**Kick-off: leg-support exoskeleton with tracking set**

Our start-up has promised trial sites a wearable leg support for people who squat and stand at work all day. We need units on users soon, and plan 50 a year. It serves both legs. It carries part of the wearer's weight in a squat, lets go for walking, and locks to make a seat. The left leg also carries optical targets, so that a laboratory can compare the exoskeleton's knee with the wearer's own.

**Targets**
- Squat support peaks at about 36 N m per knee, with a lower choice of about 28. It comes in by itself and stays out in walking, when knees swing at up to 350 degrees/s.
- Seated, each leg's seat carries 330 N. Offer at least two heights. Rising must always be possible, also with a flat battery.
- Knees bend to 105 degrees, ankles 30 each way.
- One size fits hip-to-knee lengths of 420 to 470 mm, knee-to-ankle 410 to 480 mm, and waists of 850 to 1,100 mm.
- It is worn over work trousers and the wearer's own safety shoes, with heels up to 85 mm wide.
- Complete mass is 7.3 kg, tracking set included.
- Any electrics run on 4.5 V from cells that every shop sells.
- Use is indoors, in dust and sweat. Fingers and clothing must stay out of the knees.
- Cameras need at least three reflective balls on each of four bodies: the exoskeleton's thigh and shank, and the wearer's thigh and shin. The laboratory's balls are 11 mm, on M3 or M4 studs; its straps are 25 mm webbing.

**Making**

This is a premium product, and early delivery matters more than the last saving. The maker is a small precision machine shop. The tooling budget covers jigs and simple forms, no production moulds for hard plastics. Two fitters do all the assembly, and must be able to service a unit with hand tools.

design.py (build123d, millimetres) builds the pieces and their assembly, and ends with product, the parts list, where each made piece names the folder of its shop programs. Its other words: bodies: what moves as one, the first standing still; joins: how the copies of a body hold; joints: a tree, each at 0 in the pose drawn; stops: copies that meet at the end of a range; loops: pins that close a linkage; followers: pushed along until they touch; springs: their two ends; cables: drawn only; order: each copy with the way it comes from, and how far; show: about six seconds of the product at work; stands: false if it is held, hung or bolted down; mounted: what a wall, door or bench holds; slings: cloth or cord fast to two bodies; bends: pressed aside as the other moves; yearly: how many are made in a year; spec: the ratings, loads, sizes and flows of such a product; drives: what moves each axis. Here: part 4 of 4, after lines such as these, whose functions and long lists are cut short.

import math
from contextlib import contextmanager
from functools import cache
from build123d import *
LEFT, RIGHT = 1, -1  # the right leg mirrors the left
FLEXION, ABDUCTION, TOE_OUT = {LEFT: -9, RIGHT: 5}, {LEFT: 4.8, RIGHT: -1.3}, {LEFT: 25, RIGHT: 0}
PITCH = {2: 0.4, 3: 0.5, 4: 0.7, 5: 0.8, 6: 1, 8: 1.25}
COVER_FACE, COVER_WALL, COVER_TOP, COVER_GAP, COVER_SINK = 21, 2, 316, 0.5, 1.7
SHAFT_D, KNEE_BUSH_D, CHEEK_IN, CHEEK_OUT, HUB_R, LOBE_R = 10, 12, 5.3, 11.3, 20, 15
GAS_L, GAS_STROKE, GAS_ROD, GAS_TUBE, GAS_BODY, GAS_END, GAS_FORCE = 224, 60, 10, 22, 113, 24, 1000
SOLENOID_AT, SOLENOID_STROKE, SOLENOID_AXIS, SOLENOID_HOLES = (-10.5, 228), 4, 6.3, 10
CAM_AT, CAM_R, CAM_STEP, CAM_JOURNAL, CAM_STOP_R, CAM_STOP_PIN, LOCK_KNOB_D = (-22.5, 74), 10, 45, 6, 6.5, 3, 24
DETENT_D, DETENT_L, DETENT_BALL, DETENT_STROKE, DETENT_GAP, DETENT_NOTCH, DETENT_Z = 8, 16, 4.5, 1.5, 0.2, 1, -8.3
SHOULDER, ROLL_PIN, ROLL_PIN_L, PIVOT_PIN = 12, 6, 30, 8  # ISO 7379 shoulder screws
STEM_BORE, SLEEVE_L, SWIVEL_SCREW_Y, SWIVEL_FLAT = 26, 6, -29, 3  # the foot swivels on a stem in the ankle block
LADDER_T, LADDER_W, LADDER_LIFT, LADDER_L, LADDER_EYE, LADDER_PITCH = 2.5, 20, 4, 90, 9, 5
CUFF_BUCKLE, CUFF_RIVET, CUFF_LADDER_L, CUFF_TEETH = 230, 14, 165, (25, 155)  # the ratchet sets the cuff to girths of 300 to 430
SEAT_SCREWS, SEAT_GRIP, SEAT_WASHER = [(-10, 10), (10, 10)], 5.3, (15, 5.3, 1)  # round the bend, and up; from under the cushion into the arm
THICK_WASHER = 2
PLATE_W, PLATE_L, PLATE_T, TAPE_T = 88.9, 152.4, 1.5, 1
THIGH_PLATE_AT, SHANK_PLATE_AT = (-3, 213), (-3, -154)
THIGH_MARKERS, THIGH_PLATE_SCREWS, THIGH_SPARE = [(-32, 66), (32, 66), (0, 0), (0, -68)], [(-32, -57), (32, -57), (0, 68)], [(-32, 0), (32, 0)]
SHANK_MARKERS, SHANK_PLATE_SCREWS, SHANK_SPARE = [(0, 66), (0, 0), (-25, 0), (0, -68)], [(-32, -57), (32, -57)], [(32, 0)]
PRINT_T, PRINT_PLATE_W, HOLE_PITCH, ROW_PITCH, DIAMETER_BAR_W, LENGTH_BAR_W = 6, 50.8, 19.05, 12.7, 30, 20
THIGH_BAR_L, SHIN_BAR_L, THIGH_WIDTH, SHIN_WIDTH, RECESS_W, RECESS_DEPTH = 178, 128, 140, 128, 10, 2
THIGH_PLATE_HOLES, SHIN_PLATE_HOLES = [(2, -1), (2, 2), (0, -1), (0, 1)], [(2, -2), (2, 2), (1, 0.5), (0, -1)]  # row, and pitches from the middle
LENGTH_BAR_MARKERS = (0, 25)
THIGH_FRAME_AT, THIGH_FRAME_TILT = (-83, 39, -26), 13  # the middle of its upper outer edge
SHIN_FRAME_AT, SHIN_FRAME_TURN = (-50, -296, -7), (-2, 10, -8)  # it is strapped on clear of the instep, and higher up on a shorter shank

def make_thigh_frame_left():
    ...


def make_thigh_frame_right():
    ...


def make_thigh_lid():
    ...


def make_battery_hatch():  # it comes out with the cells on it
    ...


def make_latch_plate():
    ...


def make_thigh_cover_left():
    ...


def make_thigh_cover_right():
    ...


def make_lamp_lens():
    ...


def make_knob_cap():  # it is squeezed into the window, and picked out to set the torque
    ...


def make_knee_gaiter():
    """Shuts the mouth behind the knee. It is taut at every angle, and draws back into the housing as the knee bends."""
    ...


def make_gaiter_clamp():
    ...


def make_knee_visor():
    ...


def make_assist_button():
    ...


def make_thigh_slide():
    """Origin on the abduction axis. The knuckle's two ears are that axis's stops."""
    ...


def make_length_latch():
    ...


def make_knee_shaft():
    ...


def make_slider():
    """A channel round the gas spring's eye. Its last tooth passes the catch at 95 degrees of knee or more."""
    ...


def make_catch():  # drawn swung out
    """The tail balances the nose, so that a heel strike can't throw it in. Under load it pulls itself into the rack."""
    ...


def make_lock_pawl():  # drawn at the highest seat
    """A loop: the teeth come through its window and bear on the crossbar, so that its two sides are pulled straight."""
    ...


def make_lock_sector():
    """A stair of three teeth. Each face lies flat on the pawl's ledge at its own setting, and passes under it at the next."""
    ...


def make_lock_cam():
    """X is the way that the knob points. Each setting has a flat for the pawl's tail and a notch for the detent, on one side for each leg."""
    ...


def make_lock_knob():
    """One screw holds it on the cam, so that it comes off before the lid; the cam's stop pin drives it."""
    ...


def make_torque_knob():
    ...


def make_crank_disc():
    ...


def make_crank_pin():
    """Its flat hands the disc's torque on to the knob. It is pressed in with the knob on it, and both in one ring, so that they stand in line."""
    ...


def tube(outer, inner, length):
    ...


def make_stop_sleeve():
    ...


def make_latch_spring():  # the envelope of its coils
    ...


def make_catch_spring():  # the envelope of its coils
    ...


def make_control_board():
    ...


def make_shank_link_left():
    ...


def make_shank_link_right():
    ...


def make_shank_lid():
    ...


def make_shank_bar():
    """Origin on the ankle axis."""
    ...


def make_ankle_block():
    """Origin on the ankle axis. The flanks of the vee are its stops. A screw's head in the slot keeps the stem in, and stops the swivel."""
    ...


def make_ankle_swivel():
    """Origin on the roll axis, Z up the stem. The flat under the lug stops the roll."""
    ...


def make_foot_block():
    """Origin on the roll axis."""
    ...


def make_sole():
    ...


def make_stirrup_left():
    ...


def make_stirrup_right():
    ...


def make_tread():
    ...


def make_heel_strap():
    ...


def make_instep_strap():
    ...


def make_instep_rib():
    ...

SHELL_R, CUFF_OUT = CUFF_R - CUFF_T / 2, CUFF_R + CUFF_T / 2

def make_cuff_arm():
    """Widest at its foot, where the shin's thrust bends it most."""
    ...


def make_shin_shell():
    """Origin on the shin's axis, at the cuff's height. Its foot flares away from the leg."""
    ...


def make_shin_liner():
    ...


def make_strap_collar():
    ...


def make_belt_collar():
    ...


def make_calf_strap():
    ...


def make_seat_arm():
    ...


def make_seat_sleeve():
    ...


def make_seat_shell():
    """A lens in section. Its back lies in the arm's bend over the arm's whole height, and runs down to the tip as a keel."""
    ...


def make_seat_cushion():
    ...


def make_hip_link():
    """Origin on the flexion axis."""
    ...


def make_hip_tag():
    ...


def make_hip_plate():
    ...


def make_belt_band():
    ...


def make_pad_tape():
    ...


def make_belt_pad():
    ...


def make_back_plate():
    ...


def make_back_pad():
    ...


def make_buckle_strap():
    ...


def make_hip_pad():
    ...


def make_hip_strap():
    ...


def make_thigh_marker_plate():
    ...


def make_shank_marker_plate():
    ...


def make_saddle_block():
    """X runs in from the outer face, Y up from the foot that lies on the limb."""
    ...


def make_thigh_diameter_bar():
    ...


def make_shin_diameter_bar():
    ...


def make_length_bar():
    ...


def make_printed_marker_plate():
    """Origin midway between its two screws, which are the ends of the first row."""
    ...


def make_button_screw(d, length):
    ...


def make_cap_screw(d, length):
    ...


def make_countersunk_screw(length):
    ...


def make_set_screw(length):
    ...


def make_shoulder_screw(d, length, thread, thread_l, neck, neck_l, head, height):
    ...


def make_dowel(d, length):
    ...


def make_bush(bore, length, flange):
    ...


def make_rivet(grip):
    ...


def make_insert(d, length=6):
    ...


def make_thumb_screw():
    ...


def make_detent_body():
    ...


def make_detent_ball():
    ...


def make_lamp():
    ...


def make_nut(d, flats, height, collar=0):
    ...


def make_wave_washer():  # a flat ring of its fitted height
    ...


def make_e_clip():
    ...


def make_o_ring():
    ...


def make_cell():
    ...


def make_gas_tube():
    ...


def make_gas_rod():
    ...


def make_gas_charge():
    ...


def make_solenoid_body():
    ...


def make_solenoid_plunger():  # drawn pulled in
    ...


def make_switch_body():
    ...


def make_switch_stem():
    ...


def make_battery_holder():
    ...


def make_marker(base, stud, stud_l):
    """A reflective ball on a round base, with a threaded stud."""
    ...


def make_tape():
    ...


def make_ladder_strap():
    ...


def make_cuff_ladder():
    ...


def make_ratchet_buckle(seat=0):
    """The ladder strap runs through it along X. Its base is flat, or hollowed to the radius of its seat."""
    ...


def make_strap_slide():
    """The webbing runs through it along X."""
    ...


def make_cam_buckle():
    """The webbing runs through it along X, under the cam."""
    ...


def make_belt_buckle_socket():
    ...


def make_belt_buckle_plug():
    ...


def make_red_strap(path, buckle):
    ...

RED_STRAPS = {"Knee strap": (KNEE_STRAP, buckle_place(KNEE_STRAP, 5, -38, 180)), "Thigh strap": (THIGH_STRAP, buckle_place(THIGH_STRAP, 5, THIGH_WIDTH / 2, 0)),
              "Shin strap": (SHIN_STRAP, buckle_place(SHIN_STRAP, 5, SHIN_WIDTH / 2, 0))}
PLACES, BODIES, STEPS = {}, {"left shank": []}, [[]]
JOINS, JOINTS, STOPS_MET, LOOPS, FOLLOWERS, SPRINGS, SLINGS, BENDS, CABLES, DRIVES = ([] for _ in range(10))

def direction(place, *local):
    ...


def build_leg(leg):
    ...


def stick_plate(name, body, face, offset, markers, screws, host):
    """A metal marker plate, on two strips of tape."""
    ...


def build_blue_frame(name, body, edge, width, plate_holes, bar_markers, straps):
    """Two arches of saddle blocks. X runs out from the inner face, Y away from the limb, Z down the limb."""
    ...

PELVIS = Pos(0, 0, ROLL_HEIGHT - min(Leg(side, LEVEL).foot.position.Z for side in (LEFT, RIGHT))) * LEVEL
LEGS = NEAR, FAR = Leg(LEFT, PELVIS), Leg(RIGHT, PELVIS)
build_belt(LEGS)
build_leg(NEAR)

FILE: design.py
build_leg(FAR)
stick_plate("Thigh marker plate", "left thigh", NEAR.thigh * Pos(THIGH_PLATE_AT[0], 0, COVER_FACE), (0, THIGH_PLATE_AT[1]), THIGH_MARKERS, THIGH_PLATE_SCREWS,
            NEAR.cover)
stick_plate("Shank marker plate", "left shank", NEAR.shank * Pos(0, 0, CHEEK_OUT), SHANK_PLATE_AT, SHANK_MARKERS, SHANK_PLATE_SCREWS, NEAR.shank_lid)
THIGH_STRAPS = build_blue_frame("Thigh", "left thigh", NEAR.thigh * Pos(*THIGH_FRAME_AT) * Rot(0, 0, THIGH_FRAME_TILT), THIGH_WIDTH, THIGH_PLATE_HOLES,
                                LENGTH_BAR_MARKERS[:1], ("Thigh strap", "Knee strap"))
SHIN_STRAPS = build_blue_frame("Shin", "left shank", NEAR.shank * Pos(*SHIN_FRAME_AT) * Rot(*SHIN_FRAME_TURN), SHIN_WIDTH,
                               SHIN_PLATE_HOLES, LENGTH_BAR_MARKERS, ("Shin strap", "Shin strap"))
JOINS.append([THIGH_STRAPS[1], NEAR.cover, "tie"])
BENDS.extend([THIGH_STRAPS[1], name] for name in (NEAR.link, NEAR.shank_lid, NEAR.gaiter_clamp, *NEAR.cuff))  # a deep squat presses the knee strap aside


def copies(name, piece):
    return [place * piece for place in PLACES[name]]


if __name__ == "__main__":
    assembly = Compound(children=[
        *copies("Thigh frame left", make_thigh_frame_left()),  # Thigh frame left
        *copies("Thigh frame right", make_thigh_frame_right()),  # Thigh frame right
        *copies("Thigh lid", make_thigh_lid()),  # Thigh lid
        *copies("Battery hatch", make_battery_hatch()),  # Battery hatch
        *copies("Latch plate", make_latch_plate()),  # Latch plate
        *copies("Thigh cover left", make_thigh_cover_left()),  # Thigh cover left
        *copies("Thigh cover right", make_thigh_cover_right()),  # Thigh cover right
        *copies("Lamp lens", make_lamp_lens()),  # Lamp lens
        *copies("Knob cap", make_knob_cap()),  # Knob cap
        *copies("Knee gaiter", make_knee_gaiter()),  # Knee gaiter
        *copies("Gaiter clamp", make_gaiter_clamp()),  # Gaiter clamp
        *copies("Knee visor", make_knee_visor()),  # Knee visor
        *copies("Assist button", make_assist_button()),  # Assist button
        *copies("Thigh slide", make_thigh_slide()),  # Thigh slide
        *copies("Length latch", make_length_latch()),  # Length latch
        *copies("Knee shaft", make_knee_shaft()),  # Knee shaft
        *copies("Slider", make_slider()),  # Slider
        *copies("Catch", make_catch()),  # Catch
        *copies("Lock pawl", make_lock_pawl()),  # Lock pawl
        *copies("Lock sector", make_lock_sector()),  # Lock sector
        *copies("Lock cam", make_lock_cam()),  # Lock cam
        *copies("Lock knob", make_lock_knob()),  # Lock knob
        *copies("Torque knob", make_torque_knob()),  # Torque knob
        *copies("Crank disc", make_crank_disc()),  # Crank disc
        *copies("Crank pin", make_crank_pin()),  # Crank pin
        *copies("Stop sleeve", make_stop_sleeve()),  # Stop sleeve
        *copies("Latch spring", make_latch_spring()),  # Latch spring
        *copies("Catch spring", make_catch_spring()),  # Catch spring
        *copies("Control board", make_control_board()),  # Control board
        *copies("Shank link left", make_shank_link_left()),  # Shank link left
        *copies("Shank link right", make_shank_link_right()),  # Shank link right
        *copies("Shank lid", make_shank_lid()),  # Shank lid
        *copies("Shank bar", make_shank_bar()),  # Shank bar
        *copies("Ankle block", make_ankle_block()),  # Ankle block
        *copies("Ankle swivel", make_ankle_swivel()),  # Ankle swivel
        *copies("Foot block", make_foot_block()),  # Foot block
        *copies("Sole", make_sole()),  # Sole
        *copies("Stirrup left", make_stirrup_left()),  # Stirrup left
        *copies("Stirrup right", make_stirrup_right()),  # Stirrup right
        *copies("Tread", make_tread()),  # Tread
        *copies("Heel strap", make_heel_strap()),  # Heel strap
        *copies("Instep strap", make_instep_strap()),  # Instep strap
        *copies("Instep rib", make_instep_rib()),  # Instep rib
        *copies("Cuff arm", make_cuff_arm()),  # Cuff arm
        *copies("Shin shell", make_shin_shell()),  # Shin shell
        *copies("Shin liner", make_shin_liner()),  # Shin liner
        *copies("Calf strap", make_calf_strap()),  # Calf strap
        *copies("Strap collar", make_strap_collar()),  # Strap collar
        *copies("Belt collar", make_belt_collar()),  # Belt collar
        *copies("Seat arm", make_seat_arm()),  # Seat arm
        *copies("Seat sleeve", make_seat_sleeve()),  # Seat sleeve
        *copies("Seat shell", make_seat_shell()),  # Seat shell
        *copies("Seat cushion", make_seat_cushion()),  # Seat cushion
        *copies("Hip link", make_hip_link()),  # Hip link
        *copies("Hip tag", make_hip_tag()),  # Hip tag
        *copies("Hip plate", make_hip_plate()),  # Hip plate
        *copies("Belt band", make_belt_band()),  # Belt band
        *copies("Pad tape", make_pad_tape()),  # Pad tape
        *copies("Belt pad", make_belt_pad()),  # Belt pad
        *copies("Back plate", make_back_plate()),  # Back plate
        *copies("Back pad", make_back_pad()),  # Back pad
        *copies("Buckle strap", make_buckle_strap()),  # Buckle strap
        *copies("Hip pad", make_hip_pad()),  # Hip pad
        *copies("Hip strap", make_hip_strap()),  # Hip strap
        *copies("Thigh marker plate", make_thigh_marker_plate()),  # Thigh marker plate
        *copies("Shank marker plate", make_shank_marker_plate()),  # Shank marker plate
        *copies("Saddle block", make_saddle_block()),  # Saddle block
        *copies("Thigh diameter bar", make_thigh_diameter_bar()),  # Thigh diameter bar
        *copies("Shin diameter bar", make_shin_diameter_bar()),  # Shin diameter bar
        *copies("Length bar", make_length_bar()),  # Length bar
        *copies("Printed marker plate", make_printed_marker_plate()),  # Printed marker plate
        *copies("Button screw M3x6", make_button_screw(3, 6)),  # Button screw M3x6
        *copies("Button screw M4x6", make_button_screw(4, 6)),  # Button screw M4x6
        *copies("Button screw M4x8", make_button_screw(4, 8)),  # Button screw M4x8
        *copies("Button screw M4x10", make_button_screw(4, 10)),  # Button screw M4x10
        *copies("Button screw M4x12", make_button_screw(4, 12)),  # Button screw M4x12
        *copies("Button screw M4x16", make_button_screw(4, 16)),  # Button screw M4x16
        *copies("Button screw M5x12", make_button_screw(5, 12)),  # Button screw M5x12
        *copies("Bright screw M3x2", make_button_screw(3, 2)),  # Bright screw M3x2
        *copies("Bright screw M4x6", make_button_screw(4, 6)),  # Bright screw M4x6
        *copies("Set screw M3x4", make_set_screw(4)),  # Set screw M3x4
        *copies("Thumb screw", make_thumb_screw()),  # Thumb screw
        *copies("Cap screw M2x5", make_cap_screw(2, 5)),  # Cap screw M2x5
        *copies("Cap screw M3x16", make_cap_screw(3, 16)),  # Cap screw M3x16
        *copies("Cap screw M4x6", make_cap_screw(4, 6)),  # Cap screw M4x6
        *copies("Countersunk screw M3x5", make_countersunk_screw(5)),  # Countersunk screw M3x5
        *copies("Countersunk screw M3x8", make_countersunk_screw(8)),  # Countersunk screw M3x8
        *copies("Shoulder screw 8x12", make_shoulder_screw(PIVOT_PIN, SHOULDER, 6, 11, 4.58, 2.6, 13, 5.5)),  # Shoulder screw 8x12
        *copies("Shoulder screw 6x30", make_shoulder_screw(ROLL_PIN, ROLL_PIN_L, 5, 9.5, 3.86, 2.4, 10, 4.5)),  # Shoulder screw 6x30
        *copies("Dowel 3x10", make_dowel(3, 10)),  # Dowel 3x10
        *copies("Dowel 3x14", make_dowel(3, 14)),  # Dowel 3x14
        *copies("Dowel 4x8", make_dowel(4, 8)),  # Dowel 4x8
        *copies("Dowel 4x20", make_dowel(4, 20)),  # Dowel 4x20
        *copies("Dowel 4x30", make_dowel(4, 30)),  # Dowel 4x30
        *copies("Dowel 5x12", make_dowel(5, 12)),  # Dowel 5x12
        *copies("Dowel 5x32", make_dowel(5, 32)),  # Dowel 5x32
        *copies("Dowel 6x16", make_dowel(6, 16)),  # Dowel 6x16
        *copies("Dowel 6x22", make_dowel(6, 22)),  # Dowel 6x22
        *copies("Dowel 6x32", make_dowel(6, 32)),  # Dowel 6x32
        *copies("Dowel 8x28", make_dowel(8, 28)),  # Dowel 8x28
        *copies("Rivet 4x4", make_rivet(4)),  # Rivet 4x4
        *copies("Rivet 4x5", make_rivet(5)),  # Rivet 4x5
        *copies("Rivet 4x5.5", make_rivet(5.5)),  # Rivet 4x5.5
        *copies("Rivet 4x6", make_rivet(6)),  # Rivet 4x6
        *copies("Knee bush", make_bush(SHAFT_D, 7, 18)),  # Knee bush
        *copies("Roll bush", make_bush(ROLL_PIN, 8, 12)),  # Roll bush
        *copies("Bush 8", make_bush(PIVOT_PIN, 5.5, 15)),  # Bush 8
        *copies("Sleeve bush 8", tube(PIVOT_PIN + 2, PIVOT_PIN + 0.04, SLEEVE_L)),  # Sleeve bush 8
        *copies("Bush 6", make_bush(ROLL_PIN, 6, 12)),  # Bush 6
        *copies("Insert M3", make_insert(3, 4)),  # Insert M3
        *copies("Insert M4", make_insert(4)),  # Insert M4
        *copies("Lock nut M5", make_nut(5, 8, 4.7, 1.5)),  # Lock nut M5
        *copies("Nut M4", make_nut(4, 7, 3.2)),  # Nut M4
        *copies("Wave washer", make_wave_washer()),  # Wave washer
        *copies("Thick washer", tube(15, 5.3, THICK_WASHER)),  # Thick washer
        *copies("Large washer", tube(*SEAT_WASHER)),  # Large washer
        *copies("E-clip", make_e_clip()),  # E-clip
        *copies("O-ring", make_o_ring()),  # O-ring
        *copies("Detent body", make_detent_body()),  # Detent body
        *copies("Detent ball", make_detent_ball()),  # Detent ball
        *copies("Gas spring tube", make_gas_tube()),  # Gas spring tube
        *copies("Gas spring rod", make_gas_rod()),  # Gas spring rod
        *copies("Gas spring charge", make_gas_charge()),  # Gas spring charge
        *copies("Solenoid body", make_solenoid_body()),  # Solenoid body
        *copies("Solenoid plunger", make_solenoid_plunger()),  # Solenoid plunger
        *copies("Switch body", make_switch_body()),  # Switch body
        *copies("Switch stem", make_switch_stem()),  # Switch stem
        *copies("Battery holder", make_battery_holder()),  # Battery holder
        *copies("Cell", make_cell()),  # Cell
        *copies("Lamp", make_lamp()),  # Lamp
        *copies("Plate marker", make_marker(16, 3, PLATE_T + 0.5)),  # Plate marker
        *copies("Frame marker", make_marker(8, 4, PRINT_T + 4)),  # Frame marker
        *copies("Tape", make_tape()),  # Tape
        *copies("Ladder strap", make_ladder_strap()),  # Ladder strap
        *copies("Ratchet buckle", make_ratchet_buckle()),  # Ratchet buckle
        *copies("Cuff ladder", make_cuff_ladder()),  # Cuff ladder
        *copies("Cuff buckle", make_ratchet_buckle(CUFF_OUT)),  # Cuff buckle
        *copies("Strap slide", make_strap_slide()),  # Strap slide
        *copies("Belt buckle socket", make_belt_buckle_socket()),  # Belt buckle socket
        *copies("Belt buckle plug", make_belt_buckle_plug()),  # Belt buckle plug
        *copies("Cam buckle", make_cam_buckle()),  # Cam buckle
        *copies("Knee strap", make_red_strap(*RED_STRAPS["Knee strap"])),  # Knee strap
        *copies("Thigh strap", make_red_strap(*RED_STRAPS["Thigh strap"])),  # Thigh strap
        *copies("Shin strap", make_red_strap(*RED_STRAPS["Shin strap"])),  # Shin strap
    ])


def made(material, finish, *names, **more):
    return {name: {"folder": name.lower().replace(" ", "_"), "material": material, "finish": finish, **more} for name in names}


def bought(what, material, finish, grams, **more):
    return {"bought": what, "material": material, "finish": finish, "grams": grams, **more}


def dowel(d, length):
    return bought(f"hardened dowel pin {d} m6 x {length}, steel, ISO 8734", "hardened steel, 60 HRC", "ground steel", round(0.00617 * d**2 * length, 2))


def thread(male, d, start, end):
    return {"male": male, "d": d, "pitch": PITCH[d], "from": list(start), "to": list(end)}


STANDARDS = {"Button screw": "ISO7380", "Cap screw": "ISO4762", "Countersunk screw": "ISO10642", "Set screw": "ISO4026", "Rivet": "RIVET",
             "Lock nut": "ISO7040", "Nut": "ISO4032"}
BLACK, STEEL = "black anodised", "blackened steel"
GAS = f"gas spring with eyes {GAS_ROD}/{GAS_TUBE}, stroke {GAS_STROKE}, length {GAS_L}, {GAS_FORCE} N"
SOLENOID, SWITCH = "open-frame push solenoid 5 V, 3 W, stroke 4, without spring", "PCB latching push switch 8.5 x 8.5, self-locking"
CAM_STRAP, RATCHET, CLASP = "cam buckle strap 25 mm, red webbing", "ratchet buckle with 20 mm ladder strap", "side-release belt buckle for 50 mm webbing"
CUFF_RATCHET = f"ratchet buckle with curved base, and ladder strap {LADDER_W} x {CUFF_LADDER_L}"
DETENT = "ball plunger M8 x 16, slot, steel, 15 to 30 N"  # it holds the selector with about 270 N mm
SEAT_LOAD = 330  # N on each pad, square to the thigh, when the wearer sits on the locked knees; seat and cuff bear 2.5 times that, as 100 kg sit down
SQUAT = {"knee": 82, "hip": 82}, {"knee": 47.5, "hip": 68, "abduction": 1, "ankle": -20.5, "ankle roll": 2}
STRIDE = {"knee": 65, "hip": 45, "abduction": 10, "ankle": -18, "ankle swivel": 25, "ankle roll": 8}
TOES_UP = {"ankle": 10, "ankle swivel": -TOE_OUT[LEFT]}


def posture(seconds, left=None, right=None, assisted=False):
    """A move of the show. With assistance the catch holds the slider and the gas spring gives; without, the slider rides along."""
    rest = dict.fromkeys([*STRIDE, "thigh length", "torque switch", "slider" if assisted else "spring stroke"], 0)
    rest |= {"solenoid": SOLENOID_STROKE * assisted, "lock selector": CAM_STEP * assisted}  # the lowest seat, or free
    return {"move": {leg.body(name): value for leg, pose in zip(LEGS, (left, right)) for name, value in (rest | (pose or {})).items()}, "seconds": seconds}


product = {
    "name": "Leg-support exoskeleton with knee-tracking set",
    "yearly": 50,
    "pieces": {
        **made("aluminium 7075-T6", BLACK, "Thigh frame left", "Thigh frame right", "Thigh lid", "Thigh slide", "Shank link left",
               "Shank link right", "Shank lid", "Hip link", "Cuff arm", "Seat arm"),
        **made("titanium Ti-6Al-4V", "#948c7e anodised", "Shank bar"),  # a hard sit-down puts 575 MPa on it
        **made("aluminium 6061-T6", BLACK, "Hip plate", "Ankle block", "Foot block", "Back plate"),
        **made("aluminium 5052-H32", "#a9a698 aluminium", "Thigh marker plate", "Shank marker plate"),
        **made("aluminium 5052-H32", BLACK, "Knee visor"),
        **made("alloy steel 42CrMo4", STEEL, "Knee shaft", "Slider", "Catch", "Lock pawl", "Lock sector", "Length latch", "Lock cam", "Torque knob",
               "Crank disc", "Crank pin"),
        **made("maraging steel 300", "steel", "Ankle swivel"),  # a hard sit-down puts up to 1,470 MPa on its stem, at the screw's hole
        **made("free-cutting steel 11SMnPb30", STEEL, "Strap collar", "Belt collar"),
        **made("stainless steel 304", "stainless steel", "Latch plate", "Hip tag", "Gaiter clamp"),
        **made("stainless steel 304", "black paint", "Stirrup left", "Stirrup right"),
        **made("spring steel", "steel", "Latch spring", "Catch spring"),
        **made("PA12", "black plastic", "Thigh cover left", "Thigh cover right", "Battery hatch", "Lock knob", "Shin shell", "Seat shell"),
        **made("PA12", "#d81e32 plastic", "Assist button"),
        **made("TPU", "black rubber", "Stop sleeve"),
        **made("rubber", "black rubber", "Sole", "Tread", "Knob cap"),
        **made("acrylic", "white plastic", "Lamp lens"),
        **made("PP", "black plastic", "Belt band"),
        **made("foam", "black foam", "Shin liner", "Seat cushion", "Belt pad", "Back pad"),
        **made("felt", "black felt", "Hip pad"),
        **made("fabric", "black fabric", "Heel strap", "Instep strap", "Calf strap", "Buckle strap", "Knee gaiter", "Instep rib", "Seat sleeve",
               "Hip strap", "Pad tape"),
        **made("PLA", "#0f55b4 plastic", "Saddle block", "Thigh diameter bar", "Shin diameter bar"),
        **made("PLA", "#10246e plastic", "Length bar", "Printed marker plate"),
        **made("FR4", "green", "Control board"),
        **{name: {"bought": f"{standard} {name.split()[-1]}", **({"finish": STEEL} if "screw" in name else {})}
           for name in PLACES for kind, standard in STANDARDS.items() if name.startswith(kind + " ")},
        **{name: dowel(*map(int, name.split()[-1].split("x"))) for name in PLACES if name.startswith("Dowel ")},
        **{f"Bright screw {size}": {"bought": f"ISO7380 {size}", "finish": "stainless steel"} for size in ("M3x2", "M4x6")},
        "Thumb screw": bought("knurled thumb screw M3 x 6, low, head 12 x 2.5", "stainless steel 303", STEEL, 2.4, threads=[thread(True, 3, (0, 0, 0), (0, 0, -6))]),
        "Thick washer": bought("thick washer 5.3 x 15 x 2, DIN 7349", "mild steel S235", "zinc steel", 2.4),
        "Large washer": bought("large or penny washer ISO7093 M5, 15 x 1, zinc steel", "mild steel S235", "zinc steel", 1.2),
        "Insert M3": {"bought": "INSERT M3x4"},
        "Insert M4": {"bought": "INSERT M4x6"},
        "Wave washer": bought("wave spring washer 6.4 x 12 x 0.2, free height 1.1, 30 N at 0.5", "spring steel", "steel", 0.13),
        "E-clip": {"bought": "DIN6799 8"},
        "O-ring": {"bought": "ORING 17x1.5"},
        "Cell": {"bought": "CELL AAA"},
        "Lamp": {"bought": "LED 3"},
        "Detent body": bought(DETENT, "mild steel S235", STEEL, 4.79, threads=[thread(True, DETENT_D, (0, 0, -DETENT_L), (0, 0, 0))]),
        "Detent ball": bought(DETENT, "hardened steel", "steel", 0.37),
        "Shoulder screw 8x12": bought("shoulder screw 8 x 12, M6, ISO 7379, 12.9", "alloy steel 12.9", "steel", 11.9,
                                      threads=[thread(True, 6, (0, 0, -2.6), (0, 0, -11))]),
        "Shoulder screw 6x30": bought("shoulder screw 6 x 30, M5, ISO 7379, 12.9", "alloy steel 12.9", "steel", 10.4,
                                      threads=[thread(True, 5, (0, 0, -2.4), (0, 0, -9.5))]),
        "Knee bush": bought("flanged composite bush 10 x 12 x 7, flange 18", "mild steel strip with sintered bronze and PTFE lining", "tin-plated steel", 2.87),
        "Roll bush": bought("flanged composite bush 6 x 8 x 8, flange 12", "mild steel strip with sintered bronze and PTFE lining", "tin-plated steel", 1.7),
        "Bush 8": bought("flanged plain bush 8 x 10 x 5.5, flange 15, plastic", "filled pa6 with solid lubricant", "dark grey plastic", 0.37),
        "Sleeve bush 8": bought("plain bush 8 x 10 x 6, plastic", "filled pa6 with solid lubricant", "dark grey plastic", 0.25),
        "Bush 6": bought("flanged plain bush 6 x 8 x 6, flange 12, plastic", "filled pa6 with solid lubricant", "dark grey plastic", 0.28),
        "Gas spring tube": bought(GAS, "mild steel S235", "black paint", 115),
        "Gas spring rod": bought(GAS, "steel C35", "chrome", 88),
        "Gas spring charge": bought(GAS, "nitrogen", "clear", 2),
        "Solenoid body": bought(SOLENOID, "zinc steel", "zinc steel", 10.3, threads=[thread(False, 2, (x, 0, 0), (x, 0, 1)) for x in (-SOLENOID_HOLES / 2,
            SOLENOID_HOLES / 2)]),
        "Solenoid plunger": bought(SOLENOID, "nickel-plated steel", "steel", 2.2),
        "Switch body": bought(SWITCH, "pa66", "black plastic", 0.97),
        "Switch stem": bought(SWITCH, "pom", "white plastic", 0.13),
        "Battery holder": bought("cell holder 3 x AAA with spring contacts and leads, 4.5 V", "black plastic", "black plastic", 8.2),
        "Plate marker": bought("reflective marker 11 mm on a 16 mm base, M3 stud", "plastic", "#c8c8c4 plastic", 1.1,
                               threads=[thread(True, 3, (0, 0, 0), (0, 0, -PLATE_T - 0.5))]),
        "Frame marker": bought("reflective marker 11 mm, M4 stud", "plastic", "#c8c8c4 plastic", 1, threads=[thread(True, 4, (0, 0, 0), (0, 0, -PRINT_T - 4))]),
        "Tape": bought("double-sided acrylic foam tape 9 x 1", "foam", "grey foam", 0.8),
        "Ratchet buckle": bought(RATCHET, "aluminium", BLACK, 18, threads=[thread(False, 4, (0, 0, 0), (0, 0, LADDER_LIFT))]),
        "Ladder strap": bought(RATCHET, "TPU", "black plastic", 6),
        "Cuff buckle": bought(CUFF_RATCHET, "aluminium", BLACK, 19, threads=[thread(False, 4, (0, 0, 0), (0, 0, LADDER_LIFT))]),
        "Cuff ladder": bought(CUFF_RATCHET, "TPU", "black plastic", 9),
        "Strap slide": bought("three-bar slide for 25 mm webbing", "zinc", "chrome", 4),
        "Belt buckle socket": bought(CLASP, "pom", "black plastic", 12.2),
        "Belt buckle plug": bought(CLASP, "pom", "black plastic", 10.8),
        "Cam buckle": bought(CAM_STRAP, "zinc", "#b4afa0 zinc", 30),
        **{name: bought(CAM_STRAP, "fabric", "#d2202d fabric", 11, flexible=True) for name in RED_STRAPS},
    },
    "bodies": BODIES,
    "joins": JOINS,
    "joints": JOINTS,
    "stops": STOPS_MET,
    "loops": LOOPS,
    "followers": FOLLOWERS,
    "springs": SPRINGS,
    "slings": SLINGS,
    "bends": BENDS,
    "drives": DRIVES,
    # Each leg has its own supply, and no lead crosses a joint.
    # 4.5 V, 1 A at most: three AAA cells, lead to J1, resettable fuse F1, and MOSFET Q4, which blocks reversed cells.
    # The assist button's switch (lead to J2) works MOSFET Q2 in the plus line, so it is the stop as well.
    # 3.3 V, 15 mA: the board's regulator, for the radio microcontroller and for the gyro and accelerometer that read the thigh's swing.
    # The legs compare their thighs by radio: both forward is a squat
    # Solenoid, 0.5 A in pulses: MOSFET Q1 with flyback diode D1, lead to J3. Lamp, 5 mA: MOSFET Q3, lead to J4.
    # Each lead has a plug of its own kind: J1 bears 2 A, J3 3 A, and J2 and J4 1 A.
    "cables": CABLES,
    "order": STEPS[0],
    "show": [posture(0.4, assisted=True), posture(1.6, *SQUAT, assisted=True), posture(1.4, assisted=True), posture(0.3), posture(1.2, right=STRIDE),
             posture(1.1), posture(0.5, TOES_UP), posture(0.5)],
    "stands": False,
    "mounted": NEAR.worn + SHIN_STRAPS,
    "spec": {
        "grams": 7300,
        "volts": 4.5,
        "loads": [{"on": leg.seat, "newtons": SEAT_LOAD, "way": direction(leg.thigh, 1, 0, 0)} for leg in LEGS],
    },
}
